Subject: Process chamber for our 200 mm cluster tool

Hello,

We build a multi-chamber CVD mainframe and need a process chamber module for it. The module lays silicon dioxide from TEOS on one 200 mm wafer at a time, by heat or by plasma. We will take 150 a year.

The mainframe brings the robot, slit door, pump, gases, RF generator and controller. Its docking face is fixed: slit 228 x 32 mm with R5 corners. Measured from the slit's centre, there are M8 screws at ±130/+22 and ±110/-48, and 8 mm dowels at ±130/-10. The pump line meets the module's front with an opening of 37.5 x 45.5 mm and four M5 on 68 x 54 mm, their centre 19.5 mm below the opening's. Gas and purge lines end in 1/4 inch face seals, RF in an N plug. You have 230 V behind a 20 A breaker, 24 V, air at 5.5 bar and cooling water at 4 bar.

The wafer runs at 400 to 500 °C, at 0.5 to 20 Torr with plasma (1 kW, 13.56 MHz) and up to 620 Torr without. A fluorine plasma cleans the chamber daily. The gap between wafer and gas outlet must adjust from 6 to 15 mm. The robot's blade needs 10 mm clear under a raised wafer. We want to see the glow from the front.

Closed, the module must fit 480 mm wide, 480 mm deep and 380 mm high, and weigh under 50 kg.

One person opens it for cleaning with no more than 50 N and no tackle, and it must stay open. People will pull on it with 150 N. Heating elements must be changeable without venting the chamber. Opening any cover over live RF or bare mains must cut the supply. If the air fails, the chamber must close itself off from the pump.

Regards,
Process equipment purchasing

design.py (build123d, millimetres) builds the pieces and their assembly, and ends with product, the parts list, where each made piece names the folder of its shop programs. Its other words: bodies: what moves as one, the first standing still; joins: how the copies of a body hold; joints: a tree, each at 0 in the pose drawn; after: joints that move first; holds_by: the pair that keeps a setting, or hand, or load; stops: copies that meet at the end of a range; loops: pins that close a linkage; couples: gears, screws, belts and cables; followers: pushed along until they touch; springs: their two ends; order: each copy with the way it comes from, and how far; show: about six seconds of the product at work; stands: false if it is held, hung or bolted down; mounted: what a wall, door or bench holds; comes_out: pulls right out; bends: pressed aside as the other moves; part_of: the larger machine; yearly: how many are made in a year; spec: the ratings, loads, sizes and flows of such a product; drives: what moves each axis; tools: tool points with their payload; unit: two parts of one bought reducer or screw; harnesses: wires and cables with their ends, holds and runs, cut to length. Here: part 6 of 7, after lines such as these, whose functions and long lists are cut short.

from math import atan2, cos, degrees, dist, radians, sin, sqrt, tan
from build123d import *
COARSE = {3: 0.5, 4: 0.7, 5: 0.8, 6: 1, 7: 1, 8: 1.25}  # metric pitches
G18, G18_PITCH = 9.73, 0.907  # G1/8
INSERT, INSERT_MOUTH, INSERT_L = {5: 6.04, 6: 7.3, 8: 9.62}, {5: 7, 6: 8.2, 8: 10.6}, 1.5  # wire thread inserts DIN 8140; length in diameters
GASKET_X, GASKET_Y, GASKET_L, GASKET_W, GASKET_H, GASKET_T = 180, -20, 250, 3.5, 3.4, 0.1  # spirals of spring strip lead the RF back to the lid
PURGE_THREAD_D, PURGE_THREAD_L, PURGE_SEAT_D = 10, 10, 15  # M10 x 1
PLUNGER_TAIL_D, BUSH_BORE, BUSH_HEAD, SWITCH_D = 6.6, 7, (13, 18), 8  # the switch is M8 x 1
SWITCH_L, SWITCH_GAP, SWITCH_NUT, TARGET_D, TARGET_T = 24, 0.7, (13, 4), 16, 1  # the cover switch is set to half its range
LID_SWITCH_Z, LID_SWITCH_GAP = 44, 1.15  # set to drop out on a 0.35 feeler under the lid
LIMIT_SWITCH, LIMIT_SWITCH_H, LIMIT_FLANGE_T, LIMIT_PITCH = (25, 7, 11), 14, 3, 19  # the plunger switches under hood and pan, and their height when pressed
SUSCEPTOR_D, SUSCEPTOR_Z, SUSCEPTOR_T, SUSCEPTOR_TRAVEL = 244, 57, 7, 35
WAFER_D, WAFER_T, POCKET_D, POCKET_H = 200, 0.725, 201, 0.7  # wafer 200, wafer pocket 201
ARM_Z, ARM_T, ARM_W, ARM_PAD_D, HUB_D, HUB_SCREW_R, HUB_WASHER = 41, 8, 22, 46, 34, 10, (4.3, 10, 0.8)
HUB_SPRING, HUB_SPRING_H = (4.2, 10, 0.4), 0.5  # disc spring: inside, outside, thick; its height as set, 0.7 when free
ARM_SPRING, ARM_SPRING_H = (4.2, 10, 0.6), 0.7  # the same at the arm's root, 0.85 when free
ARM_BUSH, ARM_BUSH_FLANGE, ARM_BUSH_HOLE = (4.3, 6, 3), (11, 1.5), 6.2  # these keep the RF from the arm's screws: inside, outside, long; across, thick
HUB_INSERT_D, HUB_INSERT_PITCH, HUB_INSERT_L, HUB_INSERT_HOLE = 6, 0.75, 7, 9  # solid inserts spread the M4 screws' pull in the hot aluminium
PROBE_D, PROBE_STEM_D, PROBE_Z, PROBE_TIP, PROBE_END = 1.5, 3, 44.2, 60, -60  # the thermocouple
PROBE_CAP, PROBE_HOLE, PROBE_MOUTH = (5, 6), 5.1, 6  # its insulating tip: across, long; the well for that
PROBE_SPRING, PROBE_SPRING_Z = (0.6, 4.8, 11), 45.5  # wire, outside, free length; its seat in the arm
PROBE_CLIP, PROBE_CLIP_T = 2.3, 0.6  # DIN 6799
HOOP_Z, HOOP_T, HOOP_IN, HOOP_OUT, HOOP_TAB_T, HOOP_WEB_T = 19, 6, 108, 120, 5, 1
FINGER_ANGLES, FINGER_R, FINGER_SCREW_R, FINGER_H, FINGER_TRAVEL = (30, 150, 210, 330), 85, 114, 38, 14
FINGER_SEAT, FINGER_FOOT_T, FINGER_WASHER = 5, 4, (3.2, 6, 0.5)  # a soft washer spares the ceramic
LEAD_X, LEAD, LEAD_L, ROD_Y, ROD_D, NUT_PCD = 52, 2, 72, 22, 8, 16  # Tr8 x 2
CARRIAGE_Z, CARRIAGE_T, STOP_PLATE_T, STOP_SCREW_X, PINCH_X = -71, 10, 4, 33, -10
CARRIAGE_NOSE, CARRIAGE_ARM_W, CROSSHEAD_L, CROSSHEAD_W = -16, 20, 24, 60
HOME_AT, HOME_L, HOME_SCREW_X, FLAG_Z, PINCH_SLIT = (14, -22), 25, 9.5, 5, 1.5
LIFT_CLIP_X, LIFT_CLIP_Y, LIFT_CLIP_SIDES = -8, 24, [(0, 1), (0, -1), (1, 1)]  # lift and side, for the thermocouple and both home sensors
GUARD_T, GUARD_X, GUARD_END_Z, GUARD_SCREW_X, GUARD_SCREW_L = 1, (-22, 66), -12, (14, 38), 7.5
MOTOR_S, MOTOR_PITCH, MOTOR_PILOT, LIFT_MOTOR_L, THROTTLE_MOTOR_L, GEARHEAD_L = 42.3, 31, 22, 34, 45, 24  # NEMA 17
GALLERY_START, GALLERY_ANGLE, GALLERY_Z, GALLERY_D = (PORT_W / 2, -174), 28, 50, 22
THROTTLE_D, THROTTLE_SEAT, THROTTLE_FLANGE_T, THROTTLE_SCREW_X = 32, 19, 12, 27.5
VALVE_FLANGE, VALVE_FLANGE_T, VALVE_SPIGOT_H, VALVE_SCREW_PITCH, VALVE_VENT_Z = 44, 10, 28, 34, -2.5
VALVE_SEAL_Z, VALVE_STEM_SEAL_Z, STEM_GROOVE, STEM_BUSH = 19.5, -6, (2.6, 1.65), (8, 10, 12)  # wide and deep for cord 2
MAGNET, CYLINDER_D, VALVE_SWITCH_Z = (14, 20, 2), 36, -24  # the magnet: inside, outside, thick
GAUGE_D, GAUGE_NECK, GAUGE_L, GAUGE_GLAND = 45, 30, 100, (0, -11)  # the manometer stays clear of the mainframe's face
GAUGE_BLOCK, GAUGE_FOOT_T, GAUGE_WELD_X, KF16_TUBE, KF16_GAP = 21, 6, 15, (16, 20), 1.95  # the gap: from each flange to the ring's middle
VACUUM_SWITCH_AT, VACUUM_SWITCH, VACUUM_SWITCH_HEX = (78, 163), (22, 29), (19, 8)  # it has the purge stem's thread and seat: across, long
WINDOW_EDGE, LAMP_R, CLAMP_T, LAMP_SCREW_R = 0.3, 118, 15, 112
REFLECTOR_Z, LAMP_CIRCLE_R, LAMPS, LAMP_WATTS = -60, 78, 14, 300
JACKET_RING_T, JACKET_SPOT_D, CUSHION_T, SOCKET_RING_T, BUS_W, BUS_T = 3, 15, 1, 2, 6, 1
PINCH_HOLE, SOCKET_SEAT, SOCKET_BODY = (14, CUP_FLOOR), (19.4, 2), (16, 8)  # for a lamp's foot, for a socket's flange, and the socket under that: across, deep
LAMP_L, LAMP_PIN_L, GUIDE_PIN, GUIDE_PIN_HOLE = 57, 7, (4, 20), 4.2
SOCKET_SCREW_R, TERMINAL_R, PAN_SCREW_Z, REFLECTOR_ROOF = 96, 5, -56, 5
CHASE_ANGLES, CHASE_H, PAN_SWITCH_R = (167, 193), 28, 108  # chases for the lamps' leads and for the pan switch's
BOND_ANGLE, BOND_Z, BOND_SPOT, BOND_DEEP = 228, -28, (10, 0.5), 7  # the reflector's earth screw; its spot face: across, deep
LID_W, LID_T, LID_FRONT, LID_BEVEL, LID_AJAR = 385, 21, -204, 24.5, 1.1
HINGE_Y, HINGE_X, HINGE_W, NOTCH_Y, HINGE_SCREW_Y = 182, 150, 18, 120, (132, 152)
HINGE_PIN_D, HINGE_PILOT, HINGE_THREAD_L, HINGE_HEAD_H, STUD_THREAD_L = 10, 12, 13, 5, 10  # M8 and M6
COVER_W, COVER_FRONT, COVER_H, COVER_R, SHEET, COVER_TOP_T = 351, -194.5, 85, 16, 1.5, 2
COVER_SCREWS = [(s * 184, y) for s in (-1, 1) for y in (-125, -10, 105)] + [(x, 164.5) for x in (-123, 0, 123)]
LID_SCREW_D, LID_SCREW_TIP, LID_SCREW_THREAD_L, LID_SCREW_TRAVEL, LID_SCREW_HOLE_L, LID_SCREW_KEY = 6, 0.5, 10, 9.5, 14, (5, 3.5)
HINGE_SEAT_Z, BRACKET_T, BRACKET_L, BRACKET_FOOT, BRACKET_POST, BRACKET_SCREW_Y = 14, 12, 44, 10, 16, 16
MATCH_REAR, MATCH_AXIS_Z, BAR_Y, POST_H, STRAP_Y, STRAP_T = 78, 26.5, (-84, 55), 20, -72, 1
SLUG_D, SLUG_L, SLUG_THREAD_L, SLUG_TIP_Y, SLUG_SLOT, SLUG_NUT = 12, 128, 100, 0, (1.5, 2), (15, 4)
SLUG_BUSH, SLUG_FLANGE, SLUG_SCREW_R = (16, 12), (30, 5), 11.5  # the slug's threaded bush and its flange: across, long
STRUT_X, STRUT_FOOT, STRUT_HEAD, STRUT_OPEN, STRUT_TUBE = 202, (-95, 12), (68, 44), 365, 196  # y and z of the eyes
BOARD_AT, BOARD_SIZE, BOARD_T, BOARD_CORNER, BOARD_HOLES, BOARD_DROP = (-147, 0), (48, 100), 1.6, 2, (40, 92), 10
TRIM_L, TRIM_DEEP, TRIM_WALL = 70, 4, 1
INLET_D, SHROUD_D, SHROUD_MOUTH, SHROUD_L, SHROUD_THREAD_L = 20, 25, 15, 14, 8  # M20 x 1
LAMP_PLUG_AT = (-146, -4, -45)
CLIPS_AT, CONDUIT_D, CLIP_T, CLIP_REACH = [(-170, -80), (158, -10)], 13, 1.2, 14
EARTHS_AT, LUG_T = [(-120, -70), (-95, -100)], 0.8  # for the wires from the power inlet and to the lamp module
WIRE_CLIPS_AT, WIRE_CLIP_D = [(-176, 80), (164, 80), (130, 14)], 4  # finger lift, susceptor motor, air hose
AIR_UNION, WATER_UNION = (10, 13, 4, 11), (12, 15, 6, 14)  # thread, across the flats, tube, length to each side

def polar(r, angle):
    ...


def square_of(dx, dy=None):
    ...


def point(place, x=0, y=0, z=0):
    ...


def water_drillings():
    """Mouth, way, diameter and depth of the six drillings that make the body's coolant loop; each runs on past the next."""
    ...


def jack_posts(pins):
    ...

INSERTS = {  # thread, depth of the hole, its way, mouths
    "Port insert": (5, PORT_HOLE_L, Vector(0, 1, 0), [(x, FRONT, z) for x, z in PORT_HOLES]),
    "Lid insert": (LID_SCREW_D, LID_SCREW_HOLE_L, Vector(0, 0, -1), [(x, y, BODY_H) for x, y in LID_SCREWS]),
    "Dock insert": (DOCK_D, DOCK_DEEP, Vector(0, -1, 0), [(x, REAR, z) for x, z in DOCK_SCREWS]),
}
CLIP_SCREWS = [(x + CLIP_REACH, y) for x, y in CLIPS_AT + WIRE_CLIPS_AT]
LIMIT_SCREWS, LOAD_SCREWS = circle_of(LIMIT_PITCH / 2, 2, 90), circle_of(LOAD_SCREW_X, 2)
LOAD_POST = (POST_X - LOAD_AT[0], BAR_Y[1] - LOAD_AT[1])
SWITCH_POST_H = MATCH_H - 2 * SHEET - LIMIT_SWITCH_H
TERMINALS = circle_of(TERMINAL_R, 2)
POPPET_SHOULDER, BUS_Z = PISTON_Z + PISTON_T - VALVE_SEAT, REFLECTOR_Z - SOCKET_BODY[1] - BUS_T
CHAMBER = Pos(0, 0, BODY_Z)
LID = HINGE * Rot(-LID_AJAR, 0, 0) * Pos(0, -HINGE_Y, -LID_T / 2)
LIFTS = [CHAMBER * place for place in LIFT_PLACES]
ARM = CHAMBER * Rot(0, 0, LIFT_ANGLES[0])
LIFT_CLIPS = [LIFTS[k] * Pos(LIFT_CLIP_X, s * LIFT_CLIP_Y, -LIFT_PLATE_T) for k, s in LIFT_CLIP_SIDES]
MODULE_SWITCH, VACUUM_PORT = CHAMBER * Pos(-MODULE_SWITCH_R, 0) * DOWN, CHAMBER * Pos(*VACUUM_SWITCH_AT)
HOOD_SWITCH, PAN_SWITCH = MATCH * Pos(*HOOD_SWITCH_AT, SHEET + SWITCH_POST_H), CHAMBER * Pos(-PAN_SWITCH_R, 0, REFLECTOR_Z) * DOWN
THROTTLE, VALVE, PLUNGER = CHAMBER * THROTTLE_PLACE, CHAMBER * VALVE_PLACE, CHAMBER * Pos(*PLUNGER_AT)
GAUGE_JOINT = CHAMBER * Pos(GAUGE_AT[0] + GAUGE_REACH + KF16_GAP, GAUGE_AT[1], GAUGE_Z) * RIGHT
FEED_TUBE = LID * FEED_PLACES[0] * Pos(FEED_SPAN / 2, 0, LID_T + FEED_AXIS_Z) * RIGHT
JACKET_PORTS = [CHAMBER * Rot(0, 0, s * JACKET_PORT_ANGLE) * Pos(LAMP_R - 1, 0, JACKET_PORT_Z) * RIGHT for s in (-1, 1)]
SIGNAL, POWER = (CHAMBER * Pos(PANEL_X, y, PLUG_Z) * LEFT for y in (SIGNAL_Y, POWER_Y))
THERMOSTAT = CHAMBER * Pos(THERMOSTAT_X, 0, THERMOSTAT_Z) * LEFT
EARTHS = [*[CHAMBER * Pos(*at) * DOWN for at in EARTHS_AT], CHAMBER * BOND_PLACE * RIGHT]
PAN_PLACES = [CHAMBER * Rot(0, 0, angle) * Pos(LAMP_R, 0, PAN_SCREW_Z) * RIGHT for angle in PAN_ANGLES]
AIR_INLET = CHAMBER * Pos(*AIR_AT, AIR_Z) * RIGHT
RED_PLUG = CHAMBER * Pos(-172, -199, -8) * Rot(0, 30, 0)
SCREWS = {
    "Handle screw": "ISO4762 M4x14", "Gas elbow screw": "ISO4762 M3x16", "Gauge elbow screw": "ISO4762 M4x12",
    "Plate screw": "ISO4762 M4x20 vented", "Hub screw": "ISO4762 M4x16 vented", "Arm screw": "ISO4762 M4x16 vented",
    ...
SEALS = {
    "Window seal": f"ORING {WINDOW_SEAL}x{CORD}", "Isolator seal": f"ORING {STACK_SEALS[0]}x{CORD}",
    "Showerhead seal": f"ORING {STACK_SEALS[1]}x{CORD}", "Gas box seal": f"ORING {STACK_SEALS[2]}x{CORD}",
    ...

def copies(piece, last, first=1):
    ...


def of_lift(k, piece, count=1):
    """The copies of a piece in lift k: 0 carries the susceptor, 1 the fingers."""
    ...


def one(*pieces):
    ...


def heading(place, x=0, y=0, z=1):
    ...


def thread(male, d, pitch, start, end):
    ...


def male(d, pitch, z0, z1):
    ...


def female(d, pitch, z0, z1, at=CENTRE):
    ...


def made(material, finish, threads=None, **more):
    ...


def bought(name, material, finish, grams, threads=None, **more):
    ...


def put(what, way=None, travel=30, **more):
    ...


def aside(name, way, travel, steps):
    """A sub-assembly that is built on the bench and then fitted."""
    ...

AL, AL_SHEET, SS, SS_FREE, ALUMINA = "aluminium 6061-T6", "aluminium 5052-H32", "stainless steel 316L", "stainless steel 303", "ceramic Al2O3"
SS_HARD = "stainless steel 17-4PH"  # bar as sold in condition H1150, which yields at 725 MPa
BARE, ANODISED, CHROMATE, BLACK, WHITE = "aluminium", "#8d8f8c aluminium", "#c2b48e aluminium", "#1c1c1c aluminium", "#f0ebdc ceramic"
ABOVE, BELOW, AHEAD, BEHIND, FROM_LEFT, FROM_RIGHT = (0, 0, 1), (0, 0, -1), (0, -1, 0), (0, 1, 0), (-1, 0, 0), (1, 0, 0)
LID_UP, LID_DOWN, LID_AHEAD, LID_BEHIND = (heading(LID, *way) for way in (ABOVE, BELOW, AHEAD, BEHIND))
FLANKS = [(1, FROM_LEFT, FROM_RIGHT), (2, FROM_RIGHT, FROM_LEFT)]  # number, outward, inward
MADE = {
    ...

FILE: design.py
    "Jacket ring": made(AL, BARE),
    "Socket ring": made(AL_SHEET, BARE),
    "Inner bus ring": made("nickel alloy 200", "nickel"),
    "Outer bus ring": made("nickel alloy 200", "nickel"),
    "Lamp pan": made("aluminium 3003-H14", BLACK),
    "Lid": made(AL, BARE, [thread(False, 8, 1.25, *[(s * (HINGE_X - HINGE_PILOT - deep), HINGE_Y, LID_T / 2) for deep in (0, HINGE_THREAD_L + 2)]) for s in (-1, 1)]),
    "Hinge block": made(AL, BARE),
    "Hinge pin": made(SS_HARD, "stainless", male(8, 1.25, -HINGE_PILOT - HINGE_THREAD_L, -HINGE_PILOT)),
    "Strut bracket": made(AL, BARE, [thread(False, 6, 1, (-BRACKET_T / 2, 0, STRUT_HEAD[1] - LID_T), (BRACKET_T / 2, 0, STRUT_HEAD[1] - LID_T))]),
    "Strut stud": made(SS_FREE, "stainless", male(6, 1, -STUD_THREAD_L, 0)),
    "Lid screw": made(SS_HARD, "stainless", male(LID_SCREW_D, COARSE[LID_SCREW_D], LID_SCREW_TIP, LID_SCREW_TIP + LID_SCREW_THREAD_L)),
    "Screw retainer": made(SS_FREE, "stainless"),
    "Lid screw spring": made("stainless steel 304", "stainless"),
    "Handle": made(SS_HARD, "#675d58 paint"),
    "Isolator": made(ALUMINA, WHITE),
    "Showerhead": made(AL, ANODISED),
    "Blocker plate": made(AL, BARE),
    "Gas box": made(AL, BARE),
    "Coolant cap": made(AL, BARE),
    "Stack clamp": made("PEEK", "#b9a582 plastic"),
    "Feed block": made(AL, BARE),
    "Feed tube": made(ALUMINA, "#4a4a4c ceramic"),
    "Service bracket": made(AL_SHEET, CHROMATE),
    "Cover wall": made(AL_SHEET, CHROMATE),
    "Cover top": made(AL_SHEET, CHROMATE),
    "Cover flange": made(AL_SHEET, CHROMATE),
    "Switch target": made("stainless steel 430", "stainless"),
    "Match chassis": made(AL_SHEET, BARE),
    "Match hood": made(AL_SHEET, BARE),
    "Match bar": made("copper", "silver"),
    "Match coil": made("copper", "silver"),
    "RF strap": made("copper", "copper"),
    "Connector panel": made(AL_SHEET, BARE),
    "Board cover": made(AL_SHEET, BLACK),
    "Inlet shroud": made("PTFE", "white plastic", female(INLET_D, 1, 0, SHROUD_THREAD_L)),
    "Interconnect board": made("FR4", "green plastic"),
    "Air bracket": made(AL_SHEET, BARE),
    "View frame": made(AL, BARE),
    "View wedge": made(AL, ANODISED),
    "View cushion": made("PTFE", "white plastic"),
    "View spacer": made("PTFE", "white plastic"),
    "Window pad": made("PTFE", "white plastic"),
    "Throttle sleeve": made("PTFE", "white plastic"),
    "Tuning slug": made(AL, BARE, male(SLUG_D, 1, SLUG_L - SLUG_THREAD_L, SLUG_L)),
    "Slug bush": made("brass C360", "nickel", female(SLUG_D, 1, -SLUG_BUSH[1], SLUG_FLANGE[1])),
    "Output bar": made("copper", "silver"),
    "Fan screen": made(AL_SHEET, BARE),
    "Feed contact": made("phosphor bronze", "silver", flexible=True),
    "Return strap": made(AL_SHEET, BARE, flexible=True),
    "Return clamp": made(SS, "stainless"),
}

LIFT_MOTOR = f"lead screw stepper motor 17 x 34, Tr8 x 2, {LEAD_L} long, 24 V 1.3 A"  # ordered with the screw cut to length
THROTTLE_MOTOR = f"geared flat stepper motor 42 x {THROTTLE_MOTOR_L}, 0.14 N m with 10:1 gearhead and output index sensor, D shaft 6, 24 V 1.3 A"
STRUT = f"gas spring with eyes 6/15, stroke 150, length {STRUT_OPEN}, 65 N"  # filled to order; some 30 % more when pushed in
PROXIMITY = bought(f"inductive proximity switch M8 x {SWITCH_L}, flush, range 1.5, two-wire, 24 V", "stainless steel", "stainless", 8, male(SWITCH_D, 1, 2 - SWITCH_L, 0))
SMALL_SOCKET = bought("filtered D-sub 9 panel plug, a pi filter of 4 nF in each pin, 100 V 5 A", "steel", "zinc steel", 9, female(3, 0.5, 0, -4.5, jack_posts(9)))
MOTOR_THREADS = female(3, 0.5, 0, -4.5, square_of(MOTOR_PITCH))
POST_THREADS = female(3, 0.5, 0, 6) + female(3, 0.5, POST_H, POST_H - 6)
LIMIT = bought("miniature plunger interlock switch with flange and leads, normally open, 3 overtravel, 125 C, 30 V 2 A", "pbt", "black plastic", 3)
HOT_WASHER = bought("nickel alloy washer {} x {} x {}".format(*HUB_WASHER), "nickel alloy 625", "stainless", 0.4)

BOUGHT = {
    **{name: {"bought": size, "finish": "stainless"} for name, size in SCREWS.items()},
    **{name: {"bought": size, "finish": "black rubber", "material": "rubber FFKM" if name in ("Showerhead seal", "Gas box seal", "Probe seal") else "rubber FKM"} for name, size in SEALS.items()},
    "Lid seal": bought("O-ring 380 x 3.53, FKM", "rubber FKM", "black rubber", 22),
    "Slit seal": bought("O-ring 168 x 3.53, FKM", "rubber FKM", "black rubber", 10),
    "View seal": bought("O-ring 56 x 2, FKM", "rubber FKM", "black rubber", 1),
    **{name: bought(f"wire thread insert M{d}, {INSERT_L * d:g} long, non-galling stainless", "stainless steel", "stainless", {5: 0.4, 6: 0.7, 8: 1.6}[d],
                    male(INSERT[d], COARSE[d], 0, INSERT_L * d) + female(d, COARSE[d], 0, INSERT_L * d)) for name, (d, *_) in INSERTS.items()},
    "RF gasket": bought(f"spiral RF gasket, D-section {GASKET_W} x {GASKET_H}, conductive adhesive back, cut {GASKET_L} long",
                        "stainless steel 301", "stainless", 2, flexible=True),
    "Drilling plug": bought("expansion sealing plug 8 x 8", "stainless steel", "stainless", 3),
    "Gallery plug": bought("screw plug DIN908 M24x1.5, stainless, with FKM seal", "stainless steel", "stainless", 55, male(24, 1.5, -12, 0)),
    "Water fitting": bought("compression fitting G1/8, tube 6, brass", "brass", "brass", 17, male(G18, G18_PITCH, -7, 0)),
    "Centring ring": bought("centering ring KF16 with FKM O-ring", "stainless steel", "black rubber", 5),
    "KF clamp": bought("KF16 swing clamp with wing nut", "aluminium", "aluminium", 36),
    "KF clamp jaw": bought("KF16 swing clamp with wing nut", "aluminium", "aluminium", 21),
    "Manometer": bought("capacitance gauge KF16, dual range 100 and 1000 Torr, 24 V 1 W", "stainless steel", "stainless", 300),
    "Vacuum switch": bought("vacuum switch M10x1 with leads, welded 316L diaphragm, closes 100 Torr under the atmosphere, 30 V 1 A", "stainless steel", "stainless", 55,
                            male(PURGE_THREAD_D, 1, 0, PURGE_THREAD_L)),
    "Lid switch": PROXIMITY,
    "Cover switch": PROXIMITY,
    "Interlock plug": bought("two-pole cable plug, red, 250 V 3 A", "PA6", "#7c1f14 plastic", 1),
    "Thermocouple": bought("mineral-insulated duplex thermocouple K, 1.5 x 165 on a sealed stem 3 x 100, junctions in an aluminium nitride tip {} x {}".format(*PROBE_CAP),
                           "stainless steel", "stainless", 6),
    "Probe spring": bought("compression spring {} x {}, free {}, nickel alloy 718".format(*PROBE_SPRING), "nickel alloy", "stainless", 0.25),
    "Wafer": bought("silicon wafer 200 x 0.725", "silicon", "#4b5068 chrome", 53),
    "Finger washer": bought("soft aluminium washer {} x {} x {}".format(*FINGER_WASHER), "aluminium", "aluminium", 0.03),
    "Probe clip": {"bought": f"DIN6799 {PROBE_CLIP}", "finish": "stainless"},
    "Hub washer": HOT_WASHER,
    "Hub insert": bought(f"solid locking thread insert M4 in M{HUB_INSERT_D} x {HUB_INSERT_PITCH}, {HUB_INSERT_L} long, non-galling stainless", "stainless steel", "stainless", 0.8,
                         male(HUB_INSERT_D, HUB_INSERT_PITCH, 0, HUB_INSERT_L) + female(4, COARSE[4], 0, HUB_INSERT_L)),
    "Arm washer": HOT_WASHER,
    "Hub spring": bought("disc spring washer {1} x {0} x {2}, free 0.7, nickel alloy 718".format(*HUB_SPRING), "nickel alloy", "stainless", 0.2),
    "Arm spring": bought("disc spring washer {1} x {0} x {2}, free 0.85, nickel alloy 718".format(*ARM_SPRING), "nickel alloy", "stainless", 0.3),
    "Arm bush": bought("alumina shoulder washer {} x {} x {}, flange {} x {}".format(*ARM_BUSH, *ARM_BUSH_FLANGE), ALUMINA, WHITE, 0.6),
    "Hub pin": {"bought": "ISO2338 3x8", "finish": "stainless"},
    "Cap pin": {"bought": "ISO2338 3x10", "finish": "stainless"},
    "Reflector pin": {"bought": "ISO2338 {}x{}".format(*GUIDE_PIN), "finish": "stainless"},
    **{name: bought(f"serrated lock washer M{d}, DIN 6798 A", "stainless steel", "stainless", {3: 0.05, 4: 0.11}[d]) for name, d in (("Pan washer", 3), ("Earth washer", 4))},
    "Stack washer": {"bought": "ISO7089 M5", "finish": "stainless"},
    "Levelling screw": {"bought": "ISO4026 M4x8", "finish": "stainless"},
    "Ball bush": bought("stainless linear ball bush 10 x 19 x 55, long, 588 N", "stainless steel 440C", "ground steel", 60),
    "Carriage bush": bought("flanged composite bush 8 x 10 x 9.5, flange 15", "steel", "bronze", 3),
    "Hinge bush": bought("flanged composite bush 10 x 12 x 12, flange 18", "steel", "bronze", 4),
    "Lift motor": bought(LIFT_MOTOR, "laminated steel", "black paint", 214, MOTOR_THREADS),
    "Lead screw": bought(LIFT_MOTOR, "stainless steel 304", "rolled steel", 27, male(8, LEAD, 3, LEAD_L)),
    "Lead nut": bought(LIFT_MOTOR, "brass", "brass", 14, female(8, LEAD, -10, 5)),
    "Home sensor": bought("slotted photoelectric sensor, slot 5, 24 V", "pbt", "black plastic", 3),
    "Stop nut": {"bought": "ISO4032 M5", "finish": "stainless"},
    "Throttle bearing outer": {"bought": "BEARING 6800"},
    "Throttle bearing inner": {"bought": "BEARING 6800"},
    "Throttle motor": bought(THROTTLE_MOTOR, "laminated steel", "black paint", 345, MOTOR_THREADS),
    "Throttle motor shaft": bought(THROTTLE_MOTOR, SS_FREE, "ground steel", 7),
    "Throttle stop pin": {"bought": "ISO2338 3x10", "finish": "stainless"},
    "Stem bush": bought("wrapped composite bush {} x {} x {}".format(*STEM_BUSH), "steel", "bronze", 3),
    "Throttle set screw": {"bought": "ISO4026 M3x3", "finish": "stainless"},
    "Air fitting": bought("compact push-in air fitting M5 for 4 mm tube", "brass", "nickel", 4, male(5, 0.8, -4, 0)),
    "Piston magnet": bought("ring magnet SmCo {1} x {0} x {2}".format(*MAGNET), "magnet SmCo", "nickel", 2.7),
    "Valve switch": bought(f"cylinder reed switch with clamp band for a {CYLINDER_D} barrel, 24 V 0.1 A", "pbt", "black plastic", 5),
    "Lamp": bought(f"halogen lamp G6.35, {LAMP_L} long, 230 V {LAMP_WATTS} W", "quartz glass", "clear", 5),
    "Lamp socket": bought("ceramic lamp socket G6.35 with nickel screw terminals M3, 350 C, 250 V 10 A", "ceramic", WHITE, 6,
                          female(3, 0.5, -SOCKET_BODY[1], 5.5 - SOCKET_BODY[1], TERMINALS)),
    "Thermostat": bought("snap-disc thermostat with fixed bracket, opens at 90 C, 250 V 10 A", "phenolic", "black plastic", 6),
    "Locating pin": {"bought": "ISO2338 3x10"},
    "Lid stop pin": bought("hardened dowel pin 8 m6 x 30, stainless, ISO 8734", "stainless steel 420", "ground steel", 12),
    "Strut clip": {"bought": "DIN6799 5"},
    "Lid screw clip": {"bought": "DIN6799 4", "finish": "stainless"},
    "Strut rod": bought(STRUT, "steel C35", "chrome", 47),
    "Strut tube": bought(STRUT, "mild steel S235", "black paint", 90),
    "Coolant fitting": bought("push-in fitting G1/8, 6 mm tube, straight, water to 100 C", "brass", "nickel", 9, male(G18, G18_PITCH, -6, 0)),
    "Bulkhead union": bought("push-in bulkhead union M12x1, 6 mm tube, water to 100 C", "brass", "nickel", 18, male(12, 1, 2 - WATER_UNION[3], 0)),
    "Air union": bought("push-in bulkhead union M10x1, 4 mm tube, air to 10 bar", "brass", "nickel", 10, male(10, 1, 2 - AIR_UNION[3], 0)),
    "Air union nut": bought("panel nut M10x1", "brass", "nickel", 2, female(10, 1, 0, 3)),
    "Union nut": bought("panel nut M12x1", "brass", "nickel", 3, female(12, 1, 0, 4)),
    "Switch nut": {"bought": "ISO4035 M8x1", "finish": "stainless"},
    "Interlock socket": SMALL_SOCKET,
    "Fan socket": SMALL_SOCKET,
    "Hood switch": LIMIT,
    "Pan switch": LIMIT,
    "Module switch": LIMIT,
    "Switch standoff": bought(f"hexagon standoff M3 x {SWITCH_POST_H:g}, female", "brass", "nickel", 4, female(3, 0.5, 0, SWITCH_POST_H)),
    "Slug nut": bought("panel nut M12x1", "brass", "nickel", 3, female(SLUG_D, 1, 0, SLUG_NUT[1])),
    "Match fan": bought("axial fan 30 x 30 x 10, 24 V 1.5 W", "pbt", "black plastic", 8),
    "Fan nut": {"bought": "CLINCH M3"},
    "Screen nut": {"bought": "CLINCH M3"},
    "Cover nut": {"bought": "CLINCH M4"},
    "Hood nut": {"bought": "CLINCH M3"},
    "Panel nut": {"bought": "CLINCH M3"},
    "Standoff insulator": bought("steatite standoff insulator 10 x 20, M3", "ceramic", WHITE, 4, POST_THREADS),
    "Shunt capacitor": bought("ceramic RF transmitting capacitor 220 pF 5 kV 10 A, 20 x 20, M3", "ceramic", "#a3402c paint", 22, POST_THREADS),
    "Series capacitor": bought("ceramic RF transmitting capacitor 100 pF 5 kV 10 A, 20 x 20, M3", "ceramic", "#a3402c paint", 22, POST_THREADS),
    "Load capacitor": bought("air variable capacitor 30 to 730 pF, 500 V, slotted shaft with friction lock, 50 x 35 x 33", "aluminium", "aluminium", 85,
                             female(3, 0.5, 0, 5.5, LOAD_SCREWS) + female(3, 0.5, POST_H, POST_H - 6, [LOAD_POST])),
    "RF jack": bought("N bulkhead jack, 50 ohm", "brass", "nickel", 30, male(15.88, 1.058, -7, 17)),
    "Jack nut": bought("panel nut 5/8-24", "brass", "nickel", 3, female(15.88, 1.058, 0, 3)),
    "Signal connector": bought("D-sub 25 panel plug, 5 A", "steel", "zinc steel", 12, female(3, 0.5, 0, -4.5, jack_posts(25))),
    "Jack post": bought("D-sub jack post M3 x 5", "brass", "nickel", 1, male(3, 0.5, -6, 0)),
    "Power inlet": bought("circular power connector M20, 2 poles and earth, panel, 250 V 20 A", "zinc", "nickel", 35, male(20, 1, -12, 0)),
    "Inlet nut": bought("panel nut M20x1", "brass", "nickel", 6, female(20, 1, 0, 4)),
    "Board standoff": bought("hexagon standoff M3 x 10, male and female", "brass", "nickel", 2, male(3, 0.5, -6, 0) + female(3, 0.5, BOARD_DROP, BOARD_DROP - 6)),
    "Harness clip": bought("nylon P-clip 13 mm, 10 wide, M4, black", "PA6", "black plastic", 1),
    "Wire clip": bought("loop clamp for a 4 mm bundle, polyamide, hole 4.4", "PA6", "black plastic", 0.5),
    "Edge trim": bought(f"adhesive-lined grommet strip for sheet {GUARD_T}, cut {TRIM_L} long", "PA6", "black plastic", 0.8),
}
CAPS = one("Bellows cap", "Blind cap")


def lift_body(k):
    riders = {"Lift shaft": 1, "Carriage": 1, "Pinch screw": 1, "Carriage bush": 2, "Lead nut": 1, "Carriage screw": 4, "Cap pin": 2}
    return [CAPS[k], *[c for piece, count in riders.items() for c in of_lift(k, piece, count)]]


def lift_steps(k):
    def own(piece, count=1):
        return of_lift(k, piece, count)

    clips = [n for n, (lift, _) in enumerate(LIFT_CLIP_SIDES, 1) if lift == k]
    return [*aside(f"lift {k + 1}", BELOW, 60, [
        put(own("Bellows base")), put(own("Lift bellows"), ABOVE), put(CAPS[k], ABOVE), put(own("Cap pin", 2), ABOVE),
        put(own("Ball bush"), BELOW, 60), put(own("Lift shaft"), BELOW, 70), put(own("Lift seal"), BELOW, 80),
        put(own("Lift plate"), BELOW, 80), put(own("Base screw", 3) + own("Levelling screw", 4), BELOW), put(own("Guide rod", 2), BELOW),
        put(own("Lift motor") + own("Lead screw"), ABOVE, 80), put(own("Motor screw", 4), BELOW),
        put([f"Wire clip-{len(WIRE_CLIPS_AT) + n}" for n in clips], BELOW), put([f"Clip screw-{len(CLIP_SCREWS) + n}" for n in clips], BELOW),
        *([put("Stop nut-1", BELOW), put("Stop screw-1", BELOW)] if k else []),
        *aside(f"carriage {k + 1}", BELOW, 30, [put(own("Carriage")), put(own("Carriage bush", 2) + own("Lead nut"), ABOVE), put(own("Carriage screw", 4), ABOVE)]),
        put(own("Pinch screw"), heading(LIFTS[k], *BEHIND)),
    ]), put(own("Lift screw", 4), BELOW, 20),
        *aside(f"lift stop {k + 1}", BELOW, 20, [put(own("Stop plate")), put(own("Home sensor"), ABOVE), put(own("Sensor screw", 2), ABOVE)]),
        put(own("Stop plate screw", 2), BELOW)]


LID_BODY = [
    *one("Lid", "Locating pin", "Handle", "Isolator seal", "Isolator", "Showerhead seal", "Showerhead", "Gas box seal", "Gas box", "Blocker plate",
         "Coolant cap", "Feed tube", "Service bracket", "Cover switch", "Interlock socket", "Cover wall", "Cover top", "Cover flange", "Match chassis", "Match hood",
         "Standoff insulator", "Load capacitor", "Match coil", "Match bar", "Output bar", "Tuning slug", "Slug bush", "Slug nut", "RF jack", "Jack nut", "RF strap",
         "Hood switch", "Fan screen", "Fan socket", "Switch target"),
    *[c for piece, count in {
        "Hinge pin": 2, "Strut bracket": 2, "Strut bracket screw": 4, "Handle screw": 2, "Showerhead screw": 12, "Blocker screw": 6, "Coolant fitting": 2,
        "Stack clamp": 6, "Stack washer": 6, "Stack screw": 6, "Feed block": 2, "Feed screw": 4, "Feed tube seal": 2, "Service screw": 2, "Bulkhead union": 2, "Union nut": 2,
        "Switch nut": 2, "Fan screw": 12, "Fan nut": 12, "Screw retainer": 2, "Cover screw": len(COVER_SCREWS), "Cover nut": 4, "Match screw": 4, "Hood nut": 4, "Hood screw": 4,
        "Match fan": 3, "Screen nut": 3, "Bush screw": 2, "Switch standoff": 2, "Series capacitor": 3, "Shunt capacitor": 2, "Post screw": 10, "Bar screw": 7,
        "Strap screw": 5, "Feed contact": 2, "Contact screw": 2}.items() for c in copies(piece, count)],
    *copies("Strut stud", 4, 3), *copies("Strut clip", 4, 3), *copies("Port seal", 4, 3), *copies("Switch screw", 4, 3), *copies("Jack post", 6, 3),
]

# The hinge pins, strut studs, guide rods, lift shafts and the throttle's set screw go in with medium thread locker.
# Lead screws, ball bushes and the seals that slide or turn take PFPE grease.
# Cap, bellows and base are welded in a fixture that clocks the dowel holes. Each lift is centred once, by a ring gauge in the pumping plate,
# before its base screws and pinch screw are tightened; after that the dowels bring arm and hoop back within 0.25.
# The hub screws go 100 degrees past touching and the arm screws 80, which sets their disc springs.
BODY_STEPS = [
    put("Body-1"),
    *[put(f"Drilling plug-{n}", tuple(-way)) for n, (_, way, *_) in enumerate(water_drillings(), 1)],
    *[put(copies(name, len(mouths)), tuple(-way)) for name, (_, _, way, mouths) in INSERTS.items()], put(copies("RF gasket", 2), ABOVE),
    put("Gallery plug-1", (*polar(1, GALLERY_ANGLE), 0), 40), put("Slit seal-1", BEHIND),
    {"group": "view port", "steps": [put("View frame-1"), *[put(f"View {piece}-1", BEHIND) for piece in ("cushion", "window", "spacer", "seal")]]},
    put("@view port", path=[(0, -2, 0), (0, 0, 30)]), put("View wedge-1", ABOVE), put(copies("Wedge screw", 2), ABOVE, 35),
    put(["Lid seal-1", "Riser seal-1"], ABOVE), put([*copies("Water fitting", 2), *copies("Port seal", 2), *copies("Purge seal", 2), "Window seal-1"], BELOW),
    put(one("Gas elbow", "Purge stem"), BELOW), *aside("gauge port", BELOW, 30, [put("Gauge elbow-1"), put("Gauge flange-1", FROM_RIGHT)]),
    put(copies("Gas elbow screw", 2) + copies("Gauge elbow screw", 2), BELOW),
    put("Centring ring-1", FROM_RIGHT), put("Manometer-1", FROM_RIGHT), put("KF clamp jaw-1", BEHIND), put("KF clamp-1", AHEAD), put("Vacuum switch-1", BELOW),
    put("Lid plunger-1", BELOW, 125), put("Plunger spring-1", BELOW, 100), put("Plunger bush-1", BELOW, 70), put("Lid switch-1", BELOW, 50),
    put("Switch nut-3", BELOW, 40), put("Window pad-1", BELOW), put("Heating window-1", BELOW),
    put("Window cushion-1", BELOW), put("Window clamp-1", BELOW), put(copies("Window screw", 12), BELOW),
    put("Module switch-1", BELOW), put(copies("Switch screw", 6, 5), BELOW),
]
VALVE_STEPS = [
    *aside("throttle", BELOW, 70, [
        put("Throttle bonnet-1"), put(one("Throttle seal", "Throttle stem seal"), ABOVE), put(one("Throttle bearing outer", "Throttle bearing inner"), BELOW),
        put("Throttle stop pin-1", ABOVE), put("Throttle sleeve-1", ABOVE), put("Throttle plug-1", ABOVE, 60),
        put(one("Throttle motor", "Throttle motor shaft"), BELOW), put(copies("Throttle motor screw", 4), ABOVE),
        put("Throttle set screw-1", heading(THROTTLE, *AHEAD))]),
    put(copies("Throttle screw", 2), BELOW, 40),
    *aside("shut-off valve", BELOW, 70, [
        put("Valve bonnet-1"), put("Stem bush-1", ABOVE), put("Valve bellows-1", ABOVE), put("Valve stem seal-1", BELOW), put("Valve poppet-1", ABOVE, 80),
        put(one("Poppet seal", "Valve seal"), ABOVE, 50), *aside("piston", BELOW, 30, [put("Valve piston-1"), put("Piston magnet-1", ABOVE)]),
        put(one("Piston seal", "Cylinder seal"), BELOW), put("Air fitting-1", BEHIND)]),
    put("Valve spring-1", BELOW), put("Valve cylinder-1", BELOW), put(copies("Valve screw", 4), BELOW), put("Valve switch-1", BELOW),
]
KIT_STEPS = [  # at a wet clean the return strap comes off, and the arm slides up on the thermocouple's stem until a key reaches the hub's screws
    put("Probe seal-1", ABOVE, 80),
    *aside("hoop", ABOVE, 100, [put("Finger hoop-1"), put(["Hoop bracket-1", *copies("Wafer finger", 4)], ABOVE),
                                put(copies("Hoop screw", 2), BELOW), put(copies("Finger washer", 4), ABOVE), put(copies("Finger screw", 4), ABOVE)]),
    *aside("susceptor", ABOVE, 180, [
        put("Susceptor-1"), put(copies("Hub insert", 3) + copies("Hub pin", 2), BELOW), put("Ground strap-1", BELOW),
        *aside("arm", BELOW, 30, [put("Susceptor arm-1"), *aside("probe", ABOVE, 120, [put("Thermocouple-1"), put("Probe spring-1", along="Thermocouple-1")]),
                                  put("Probe clip-1", heading(ARM, *FROM_LEFT), 10)]),
        *[put(copies(f"Hub {piece}", 3), BELOW) for piece in ("washer", "spring", "screw")]]),
    *aside("RF return", ABOVE, 100, [put("Return strap-1"), put("Return clamp-1", ABOVE, 10)]),
    *[put(copies(f"Arm {piece}", 3), ABOVE, 80) for piece in ("bush", "washer", "spring", "screw")],
    put(copies("Return screw", 2) + copies("Hoop bracket screw", 3), ABOVE, 100),
    put("Pumping plate-1", ABOVE), put([*copies("Plate screw", 2), "Ceramic ring-1"], ABOVE, 35),
]
LAMP_STEPS = [  # to change a lamp, the module is unplugged and lowered on its six captive screws, which opens the module switch; the vacuum stays shut
    put(copies("Harness clip", 2) + copies("Wire clip", 3), BELOW), put(copies("Clip screw", 5), BELOW),
    *aside("lamp module", BELOW, 30, [
        put("Lamp reflector-1"), put("Jacket ring-1", ABOVE), *[put(f"Water fitting-{n}", heading(port)) for n, port in enumerate(JACKET_PORTS, 3)],
        put("Thermostat-1", FROM_LEFT), put(copies("Thermostat screw", 2), FROM_LEFT), put(copies("Lamp socket", LAMPS), BELOW), put("Socket ring-1", BELOW),
        put(copies("Socket ring screw", 7), BELOW), put(one("Inner bus ring", "Outer bus ring"), BELOW), put(copies("Bus screw", 2 * LAMPS), BELOW),
        put("Pan switch-1", BELOW), put(copies("Switch screw", 2), BELOW), put(copies("Reflector pin", 2) + copies("Lamp", LAMPS), ABOVE, 60)]),
    put(copies("Reflector screw", 6), BELOW, 60),
    put(copies("Board standoff", 4), BELOW), put("Interconnect board-1", path=[(0, 0, -2), (-70, 0, 0)]), put(copies("Board screw", 4), BELOW),
    *aside("connectors", FROM_LEFT, 30, [
        put("Connector panel-1"), put(copies("Panel nut", 2), ABOVE, 10), put("Signal connector-1", FROM_RIGHT),
        put([*copies("Jack post", 2), "Power inlet-1"], FROM_LEFT), put("Inlet nut-1", FROM_RIGHT), put("Inlet shroud-1", FROM_RIGHT)]),
    *aside("air inlet", BELOW, 30, [put("Air bracket-1"), put("Air union-1", FROM_RIGHT), put("Air union nut-1", FROM_LEFT)]),
    put(copies("Panel screw", 4), BELOW, 12), *[put(f"Earth {piece}-{n}", heading(EARTHS[n - 1]), 9) for n in (3, 2, 1) for piece in ("washer", "screw")],
    put("Lamp pan-1", BELOW), *[put(f"Pan {piece}-{n}", heading(place), 9) for n, place in enumerate(PAN_PLACES, 1) for piece in ("washer", "screw")],
    put("Interlock plug-1", BELOW),  # it hangs on its lead until the mainframe takes it
]
GUARD_STEPS = [
    put(copies("Lift guard", 2), BELOW, 80),
    *[put(of_lift(2 * k + n, "Guard screw", 2), heading(lift, *way), 8) for k, lift in enumerate(LIFTS) for n, way in enumerate((AHEAD, BEHIND))],
    *aside("board cover", BELOW, 40, [put("Board cover-1"), put(copies("Edge trim", 2), ABOVE)]), put(copies("Guard screw", 10, 9), BELOW),
]
MATCH_STEPS = [
    put("Match chassis-1"), *[put(copies("Hood nut", 2 * n, 2 * n - 1), inward, 10) for n, _, inward in FLANKS],
    put("Slug bush-1", LID_BEHIND), put(copies("Bush screw", 2), LID_AHEAD), put("Fan socket-1", LID_AHEAD, 15), put(copies("Jack post", 6, 5), LID_BEHIND),
    *aside("fans", LID_UP, 45, [put("Fan screen-1"), put(copies("Screen nut", 3), LID_UP), put(copies("Fan nut", 12), FROM_RIGHT, 15),
                                put(copies("Match fan", 3), FROM_LEFT, 20), put(copies("Fan screw", 12), FROM_LEFT, 20)]),
    put([*one("Standoff insulator", "Load capacitor"), *copies("Shunt capacitor", 2), *copies("Switch standoff", 2)], LID_UP, 40), put(copies("Post screw", 10), LID_DOWN),
    put("Hood switch-1", LID_UP), put(copies("Switch screw", 4, 3), LID_UP),
    *aside("network", LID_UP, 45, [put("Output bar-1"), put("Match coil-1", LID_BEHIND), put("Match bar-1", LID_BEHIND)]),
    put(copies("Bar screw", 7, 4), LID_UP), put("Jack nut-1", LID_UP, 40), put("RF jack-1", LID_BEHIND),
    put("Tuning slug-1", LID_BEHIND, 90), put("Slug nut-1", LID_BEHIND, 55),
]
LID_STEPS = [
    put("Lid-1"), put("Locating pin-1", LID_DOWN),
    *[step for n in (1, 2) for step in aside(f"captive screw {n}", LID_UP, 30, [
        put(f"Screw retainer-{n}"), put(f"Lid screw spring-{n}", LID_UP), put(f"Lid screw-{n}", LID_UP, 45), put(f"Lid screw clip-{n}", FROM_LEFT, 12)])],
    put("Isolator seal-1", LID_UP), put("Isolator-1", LID_UP), put("Showerhead seal-1", LID_UP),
    *aside("gas box", LID_UP, 45, [
        put("Gas box-1"), put("Coolant cap-1", LID_UP), put(copies("Coolant fitting", 2), LID_UP), put(one("Blocker plate", "Gas box seal"), LID_DOWN),
        put(copies("Blocker screw", 6), LID_DOWN), put("Showerhead-1", LID_DOWN, 40), put(copies("Showerhead screw", 12), LID_UP)]),
    put([*copies("Stack clamp", 6), *copies("Port seal", 4, 3), *copies("Strut bracket", 2)], LID_UP),
    put(copies("Stack washer", 6), LID_UP), put(copies("Stack screw", 6) + copies("Strut bracket screw", 4), LID_UP, 40),
    *aside("gas feed", LID_UP, 30, [
        put("Feed tube-1"), *[put(f"{piece}-{n}", heading(FEED_TUBE, z=s)) for piece in ("Feed tube seal", "Feed block") for n, s in ((1, -1), (2, 1))]]),
    put(copies("Feed screw", 4), LID_UP, 45), put(copies("Feed contact", 2), LID_UP), put(copies("Contact screw", 2), LID_UP),
    *aside("RF feed", LID_UP, 30, [put("RF strap-1"), put(copies("Series capacitor", 3), LID_UP), put(copies("Strap screw", 5, 3), LID_DOWN, 10)]),
    put(copies("Strap screw", 2), path=[heading(LID, z=25), (40, 0, 0), (0, 0, 90)]),
    put("Service bracket-1", LID_UP), put(copies("Service screw", 2), LID_UP), put(copies("Bulkhead union", 2), LID_BEHIND),
    put([*copies("Union nut", 2), "Interlock socket-1"], LID_AHEAD, 15), put(copies("Jack post", 4, 3), LID_BEHIND),
    put("Cover switch-1", LID_UP), put("Switch nut-1", LID_UP), put("Switch nut-2", LID_DOWN, 12),
    *aside("cover", LID_UP, 115, [put("Cover flange-1"), put("Cover wall-1", LID_UP), put("Cover top-1", LID_UP),
                                  put([*copies("Cover nut", 4), "Switch target-1"], LID_DOWN, 10)]),
    put(copies("Cover screw", len(COVER_SCREWS)), LID_UP), *[put(f"Strut stud-{n + 2}", outward) for n, outward, _ in FLANKS],
    *aside("match", LID_UP, 30, MATCH_STEPS),
    put(copies("Match screw", 4) + copies("Bar screw", 3), LID_UP, 50), put("Match hood-1", LID_UP, 45),
    *[put(copies("Hood screw", 2 * n, 2 * n - 1), outward) for n, outward, _ in FLANKS],
    put("Handle-1", LID_AHEAD), put(copies("Handle screw", 2), LID_AHEAD),
]
HINGE_STEPS = [
    put(copies("Hinge block", 2), ABOVE), put(copies("Hinge screw", 4), ABOVE, 35), *[put(f"Hinge bush-{n}", inward) for n, _, inward in FLANKS],
    *aside("lid", ABOVE, 40, LID_STEPS),
    *[put(what, outward, 40) for n, outward, _ in FLANKS
      for what in ([f"Hinge pin-{n}", f"Lid stop pin-{n}", f"Strut stud-{n}"], [f"Strut rod-{n}", f"Strut tube-{n}"], [f"Strut clip-{n}", f"Strut clip-{n + 2}"])],
    put("Wafer-1", path=[(0, 0, 8), (0, 300, 0)]),
]

AXES = ("susceptor", "fingers")
STRUTS = ("left strut", "right strut")
LOCKS, LOCK_TURN = ("left lid screw", "right lid screw"), 360 * LID_SCREW_TRAVEL / COARSE[LID_SCREW_D]
WAFER_Z = SUSCEPTOR_Z + SUSCEPTOR_T - POCKET_H
WAFER_RISE = HOOP_Z + FINGER_SEAT + FINGER_H + FINGER_TRAVEL - WAFER_Z
LAMP_AMPS = round(LAMPS * LAMP_WATTS / 230, 1)


def end(copy, by, place, at, out, **more):
    return {"on": copy, "by": by, "at": point(place, *at), "out": heading(place, *out), **more}


def under(*spots):
    return [point(CHAMBER, *spot) for spot in spots]


def clip(piece, n):
    spots, d = (CLIPS_AT, CONDUIT_D) if piece == "Harness clip" else (WIRE_CLIPS_AT, WIRE_CLIP_D)
    return {"by": f"{piece}-{n}", "at": point(CHAMBER, *spots[n - 1], -CLIP_T - d / 2), "along": BEHIND}


def lift_clip(n):
    place = LIFT_CLIPS[n - len(WIRE_CLIPS_AT) - 1]
    return {"by": f"Wire clip-{n}", "at": point(place, z=-CLIP_T - WIRE_CLIP_D / 2), "along": heading(place, *BEHIND)}


def in_lift(k, *spots):
    return [point(LIFTS[k], *spot) for spot in spots]


def on_board(ref, **more):
    return {"board": "Interconnect board-1", "ref": ref, **more}

def through_chase(angle):
    return under(*[(*polar(r, angle), z) for r, z in ((122, -41), (113, -49), (112, -60))])


def taped(angle, z=2 - CLAMP_T):
    return {"by": "tape", "on": "Window clamp-1", "at": point(CHAMBER, *polar(LAMP_R + 1.5, angle), z), "along": (*polar(1, angle - 90), 0)}


def lift_ends(k):
    side = (-1, 1)[k]
    return {"lift": end(f"Lift motor-{k + 1}", "JST PH 4", LIFTS[k], (LEAD_X, side * MOTOR_S / 2, LIFT_MOTOR_L - 6), (0, side, 0),
                        row=heading(LIFTS[k], *FROM_RIGHT), after=f"Lift motor-{k + 1}"),  # plugged before the motor goes into its pocket
            "home": end(f"Home sensor-{k + 1}", "lead", LIFTS[k], (HOME_AT[0] - HOME_L / 2, HOME_AT[1], CARRIAGE_Z + 1.8), FROM_LEFT)}


def motor_wires(axis, first_pin, motor, amps):
    phases = [("A+", "black"), ("A-", "green"), ("B+", "red"), ("B-", "blue")]
    return [[f"{axis}_{phase}", f"board.{first_pin + n}", f"{motor}.{n + 1}", f"AWG24 {colour}", amps] for n, (phase, colour) in enumerate(phases)]


def sensor_wires(axis, first_pin, sensor="home", its_pin=1):
    cores = [("+24V", "brown"), (f"{axis}_HOME", "white"), ("GND", "blue")]
    return [[net, f"board.{first_pin + n}", f"{sensor}.{its_pin + n}", f"AWG26 {colour}", 0.03] for n, (net, colour) in enumerate(cores)]


# Supplies, all from the mainframe:
#   230 V, 18.3 A at the power inlet, behind the lamp driver's 20 A breaker, and by the module's plug to fourteen lamps on the two bus rings.
#     The mainframe's contactor latches out when one of four opens: the thermostat (no water), the pan switch (pan off), the module switch
#     (module lowered) or the board's limit relay (susceptor over 530 C). Earth goes to the body, by a wire of its own to the reflector,
#     and by toothed washers to the pan.
#   24 V, 4 A at the signal connector, by the interconnect board: susceptor and throttle motors (1.3 A a phase), their home sensors and the
#     shut-off valve's switch on the chamber harness; finger motor and its home sensor on their own; manometer, vacuum switch and thermocouple.
#   24 V interlock chain: the lid switch by its lead with the red plug, the cover switch by the interlock socket, the hood switch by the
#     fan socket; both sockets filter each pin at the wall. Each switch cuts RF, gas, lamps and both lifts. The gas valves also need the
#     24 V that the vacuum switch passes under vacuum only, and a reading of the manometer, which fails to 12 V.
#   13.56 MHz, 1 kW at the RF jack: the match (slug and load capacitor are preset for the process, and the generator trims its frequency),
#     RF strap, gas box, showerhead, plasma, and back by susceptor, ground strap, return strap, body, RF gaskets, lid and cover.
#     24 V, 0.18 A at the fan socket: three fans blow through the screen's grilles, across the match's coil and series capacitors.
#   Air at 5.5 bar at the air union, from the mainframe's pilot valve: its hose opens the shut-off valve.
#   Coolant at 4 bar: water-glycol for the body's drillings, water for the reflector, and deionised water-glycol for the live gas box.
HARNESSES = [
    {"name": "Lid interlock",
     "ends": {"switch": end("Lid switch-1", "lead", PLUNGER, (0, 0, LID_SWITCH_Z - SWITCH_L), BELOW),
              "plug": end("Interlock plug-1", "mould", RED_PLUG, (0, 0, 0), BELOW)},
     "holds": {"groove": {"by": "glue", "on": "Body-1", "at": point(CHAMBER, -141, -176, 10.5), "along": (1, 0.1, 0)}},
     "runs": [{"via": ["switch", 40, *under((-168, -179, 9), (-159, -178, 6)), "groove"], "dressed": True},
              {"via": ["groove", 105, *under((-123, -174, 4), (-119, -176, -11), (-125, -180, -17), (-151, -189, -14), (-168, -197, -18)), "plug"],
               "cover": "twisted", "dressed": True}],
     "wires": [["LID_IN", "switch.1", "plug.1", "AWG24 black", 0.05], ["LID_OUT", "switch.2", "plug.2", "AWG24 black", 0.05]]},
    {"name": "Chamber", "after": "Interlock plug-1",
     "ends": {"board": on_board("J2"), **lift_ends(0),
              "throttle": end("Throttle motor-1", "JST PH 7", THROTTLE, (-MOTOR_S / 2, 0, THROTTLE_SEAT - THROTTLE_FLANGE_T - THROTTLE_MOTOR_L + 6), FROM_LEFT,
                              row=heading(THROTTLE, *BEHIND)),
              "valve": end("Valve switch-1", "lead", VALVE, (0, CYLINDER_D / 2 + 6.5, VALVE_SWITCH_Z + 4), BEHIND)},
     "holds": {"left": clip("Harness clip", 1), "right": clip("Harness clip", 2), "rear": clip("Wire clip", 2), "guard": lift_clip(5),
               "gap": {"at": point(CHAMBER, -6, -179, -42), "along": (0.85, 0.5, 0)}, "branch": {"at": point(CHAMBER, 15, -165, -43), "along": (0.85, 0.5, 0)}},
     "runs": [["board", 65, "left"],
              {"via": ["left", 250, *under((-170, -128, -12), (-162, -162, -28), (-138, -178, -31), (-103, -184, -31), (-69, -189, -35), (-32, -188, -40)), "gap"],
               "cover": "conduit 10", "dressed": True},
              {"via": ["gap", 25, "branch"], "dressed": True},
              {"via": ["branch", 235, *under((50, -142, -49), (92, -115, -51), (130, -82, -50), (153, -52, -20)), "right"], "cover": "conduit 10", "dressed": True},
              {"via": ["branch", 52, "throttle"], "cover": "sleeve"}, ["right", 95, "rear", 85, "lift"], {"via": ["right", 110, "guard"], "cover": "spiral"},
              {"via": ["right", 120, *under((157, 4, -9), (151, 10, -15), (145, 0, -19), (141, -45, -17)), "valve"], "dressed": True},
              {"via": ["guard", 71, *in_lift(0, (-9, -14, -18), (-11, -18, -42), (-9, -22, -64)), "home"], "dressed": True}],
     "wires": [*motor_wires("SUS", 1, "lift", 1.3), *motor_wires("THR", 5, "throttle", 1.3), *sensor_wires("SUS", 9), *sensor_wires("THR", 14, "throttle", 5),
               ["VALVE_OPEN", "board.12", "valve.1", "AWG26 orange", 0.01], ["GND", "board.13", "valve.2", "AWG26 blue", 0.01]]},
    {"name": "Finger lift", "after": "Interlock plug-1",
     "ends": {"board": on_board("J3"), **lift_ends(1)},
     "holds": {"rear": clip("Wire clip", 1), "guard": lift_clip(6)},
     "runs": [["board", 80, "rear", 85, "lift"], {"via": ["board", 70, "guard"], "cover": "spiral"},
              {"via": ["guard", 93, *in_lift(1, (-14, 12, -14), (-20, 0, -20), (-17, -16, -38), (-10, -22, -63)), "home"], "dressed": True}],
     "wires": [*motor_wires("FIN", 1, "lift", 1.3), *sensor_wires("FIN", 5)]},
    {"name": "Valve air", "after": "Earth screw-1",
     "ends": {"valve": end("Valve bonnet-1", "fitting", VALVE, (0, VALVE_FLANGE / 2 + 16, -VALVE_FLANGE_T / 2), BEHIND, drawn="Air fitting-1"),
              "inlet": end("Air union-1", "fitting", AIR_INLET, (0, 0, -AIR_UNION[3]), BELOW)},
     "holds": {"clip": clip("Wire clip", 3)},
     "runs": [["valve", 87, "clip", 68, "inlet"]],
     "cables": [{"kind": "PU hose 4x2.5", "d": 4, "from": "valve", "to": "inlet"}]},
    {"name": "Lamp power", "after": "Earth screw-1",
     "ends": {"inlet": end("Power inlet-1", "solder", POWER, (0, 0, -12), BELOW, pitch=4, row=BEHIND, after="Inlet nut-1"),
              "earth": end("Earth screw-1", "ring M4", CHAMBER, (*EARTHS_AT[0], 0), FROM_LEFT, row=BELOW),
              "socket": {"by": "Mega-Fit 2", "mates": "Lamp module.plug", "at": point(CHAMBER, *LAMP_PLUG_AT), "out": AHEAD, "row": ABOVE}},
     "runs": [["inlet", 42, "socket"], ["inlet", 75, "earth"]],
     "wires": [["L", "inlet.1", "socket.1", "2.5 mm2 PTFE brown", LAMP_AMPS], ["N", "inlet.2", "socket.2", "2.5 mm2 PTFE blue", LAMP_AMPS],
               ["PE", "inlet.3", "earth.1", "2.5 mm2 PTFE green-yellow"]]},
    {"name": "Lamp module", "after": "Earth screw-1",
     "ends": {"plug": {"by": "Mega-Fit 2", "mates": "Lamp power.socket", "at": point(CHAMBER, *LAMP_PLUG_AT), "out": BEHIND, "row": ABOVE},
              **{bus: end(f"{bus} bus ring-1", "weld", CHAMBER * Rot(0, 0, CHASE_ANGLES[0]), (LAMP_CIRCLE_R + s * TERMINAL_R, 2 * s, BUS_Z + BUS_T + 1.2), (1, 0, 0.15 - 0.15 * s))
                 for bus, s in (("Inner", -1), ("Outer", 1))}},
     "holds": {"fork": {"at": point(CHAMBER, *polar(103, CHASE_ANGLES[0]), -69), "along": (*polar(-1, CHASE_ANGLES[0]), 0)}},
     "runs": [{"via": ["plug", 70, *through_chase(CHASE_ANGLES[0]), "fork"], "cover": "sleeve", "dressed": True},
              *[{"via": ["fork", long, bus], "dressed": True} for bus, long in (("Inner", 30), ("Outer", 20))]],
     "wires": [["L", "plug.1", "Inner.1", "2.5 mm2 PTFE brown", LAMP_AMPS], ["N", "plug.2", "Outer.1", "2.5 mm2 PTFE blue", LAMP_AMPS]]},
    {"name": "Lamp interlock", "after": "Earth screw-1",
     "ends": {"board": on_board("J6"),
              "thermostat": end("Thermostat-1", "spade 6.3", THERMOSTAT, (0, 0, 13), ABOVE, pitch=10, row=BEHIND),
              "pan": end("Pan switch-1", "lead", PAN_SWITCH, (0, LIMIT_SWITCH[0] / 4, LIMIT_SWITCH[2] - 2), BEHIND)},
     "holds": {"fork": {"at": point(CHAMBER, -152, 0, -31), "along": FROM_RIGHT}},
     "runs": [["board", 22, "fork", 12, "thermostat"], {"via": ["fork", 90, *under((-138, -18, -33)), *through_chase(CHASE_ANGLES[1]), "pan"], "dressed": True}],
     "wires": [["HOT_IN", "board.1", "thermostat.1", "AWG24 PTFE white", 0.1], ["HOT_PAN", "thermostat.2", "pan.1", "AWG24 PTFE white", 0.1],
               ["HOT_MODULE", "pan.2", "board.2", "AWG24 PTFE white", 0.1]]},
    {"name": "Module interlock", "after": "Earth screw-1",
     "ends": {"board": on_board("J7"), "switch": end("Module switch-1", "lead", MODULE_SWITCH, (0, LIMIT_SWITCH[0] / 4, LIMIT_SWITCH[2] - 2), BEHIND)},
     "runs": [["board", 38, "switch"]],
     "wires": [["HOT_MODULE", "board.1", "switch.1", "AWG26 PTFE white", 0.1], ["HOT_LIMIT", "switch.2", "board.2", "AWG26 PTFE white", 0.1]]},
    {"name": "Lamp earth", "after": "Earth screw-1",
     "ends": {"body": end("Earth screw-2", "ring M4", CHAMBER * Pos(*EARTHS_AT[1]) * Rot(0, 0, BOND_ANGLE), (0, 0, 0), BEHIND, row=BELOW),
              "reflector": end("Earth screw-3", "ring M4", EARTHS[2], (0, 0, 0), BEHIND, row=heading(EARTHS[2]))},
     "runs": [["body", 70, "reflector"]],
     "wires": [["PE", "body.1", "reflector.1", "2.5 mm2 PTFE green-yellow"]]},
    {"name": "Sensors", "after": "Earth screw-1",
     "ends": {"board": on_board("J4"), "gauge": end("Manometer-1", "lead", GAUGE_JOINT, (*GAUGE_GLAND, KF16_GAP + GAUGE_L), ABOVE),
              "switch": end("Vacuum switch-1", "lead", VACUUM_PORT, (0, -VACUUM_SWITCH[0] / 2, 6 - VACUUM_SWITCH[1]), AHEAD)},
     "holds": {"left": taped(155), "middle": taped(110), "right": taped(68)},
     "runs": [["board", 62, "left", 100, "middle", 90, "right", 65, "gauge"], ["right", 66, "switch"]],
     "wires": [["+24V", "board.1", "gauge.1", "AWG26 brown", 0.05], ["PRESSURE", "board.2", "gauge.2", "AWG26 white"], ["GND", "board.3", "gauge.3", "AWG26 blue", 0.05],
               ["+24V", "board.4", "switch.1", "AWG26 brown", 0.05], ["GAS_PERMIT", "switch.2", "board.5", "AWG26 orange", 0.05]]},
    # The probe's own type K leads end bare in screw terminals, so that a spent probe draws out through shaft and cap.
    {"name": "Thermocouple", "after": "Earth screw-1",
     "ends": {"board": on_board("J5", by="screw", out=FROM_RIGHT), "probe": end("Thermocouple-1", "lead", LIFTS[0], (0, 0, PROBE_END), BELOW)},
     "holds": {**{name: taped(angle, 5 - CLAMP_T) for name, angle in (("left", 160), ("middle", 115), ("right", 72))},
               "lift": lift_clip(4),
               "carriage": {"tie": "Carriage-1", "at": point(LIFTS[0], 26, CARRIAGE_ARM_W / 2 + 1.2, CARRIAGE_Z + CARRIAGE_T / 2), "along": heading(LIFTS[0], 1, 0, 1)}},
     "runs": [["board", 62, "left", 98, "middle", 93, "right", 48, "lift"],
              {"via": ["lift", 90, *in_lift(0, (-8, 14, -20), (6, 22, -36), (30, 18, -48)), "carriage"], "cover": "spiral"},
              {"via": ["carriage", 42, *in_lift(0, (18, 11.5, -72), (10, 6, -73), (2.5, 1.5, -73), (0, 0, -69)), "probe"], "dressed": True}],
     "wires": [["TL_P", "board.1", "probe.1", "AWG30 flex yellow"], ["TL_N", "board.2", "probe.2", "AWG30 flex red"],
               ["TC_P", "board.3", "probe.3", "AWG30 flex green"], ["TC_N", "board.4", "probe.4", "AWG30 flex white"]]},
    {"name": "Signal ribbon", "after": "Earth screw-1",
     "ends": {"board": on_board("J1", exit=FROM_LEFT), "panel": end("Signal connector-1", "lead", SIGNAL, (0, 0, -SHEET - 9), BELOW, row=BEHIND)},
     "runs": [["board", 33, "panel"]],
     "cables": [{"kind": "ribbon 25-way", "from": "board", "to": "panel", "amps": 1.3}]},
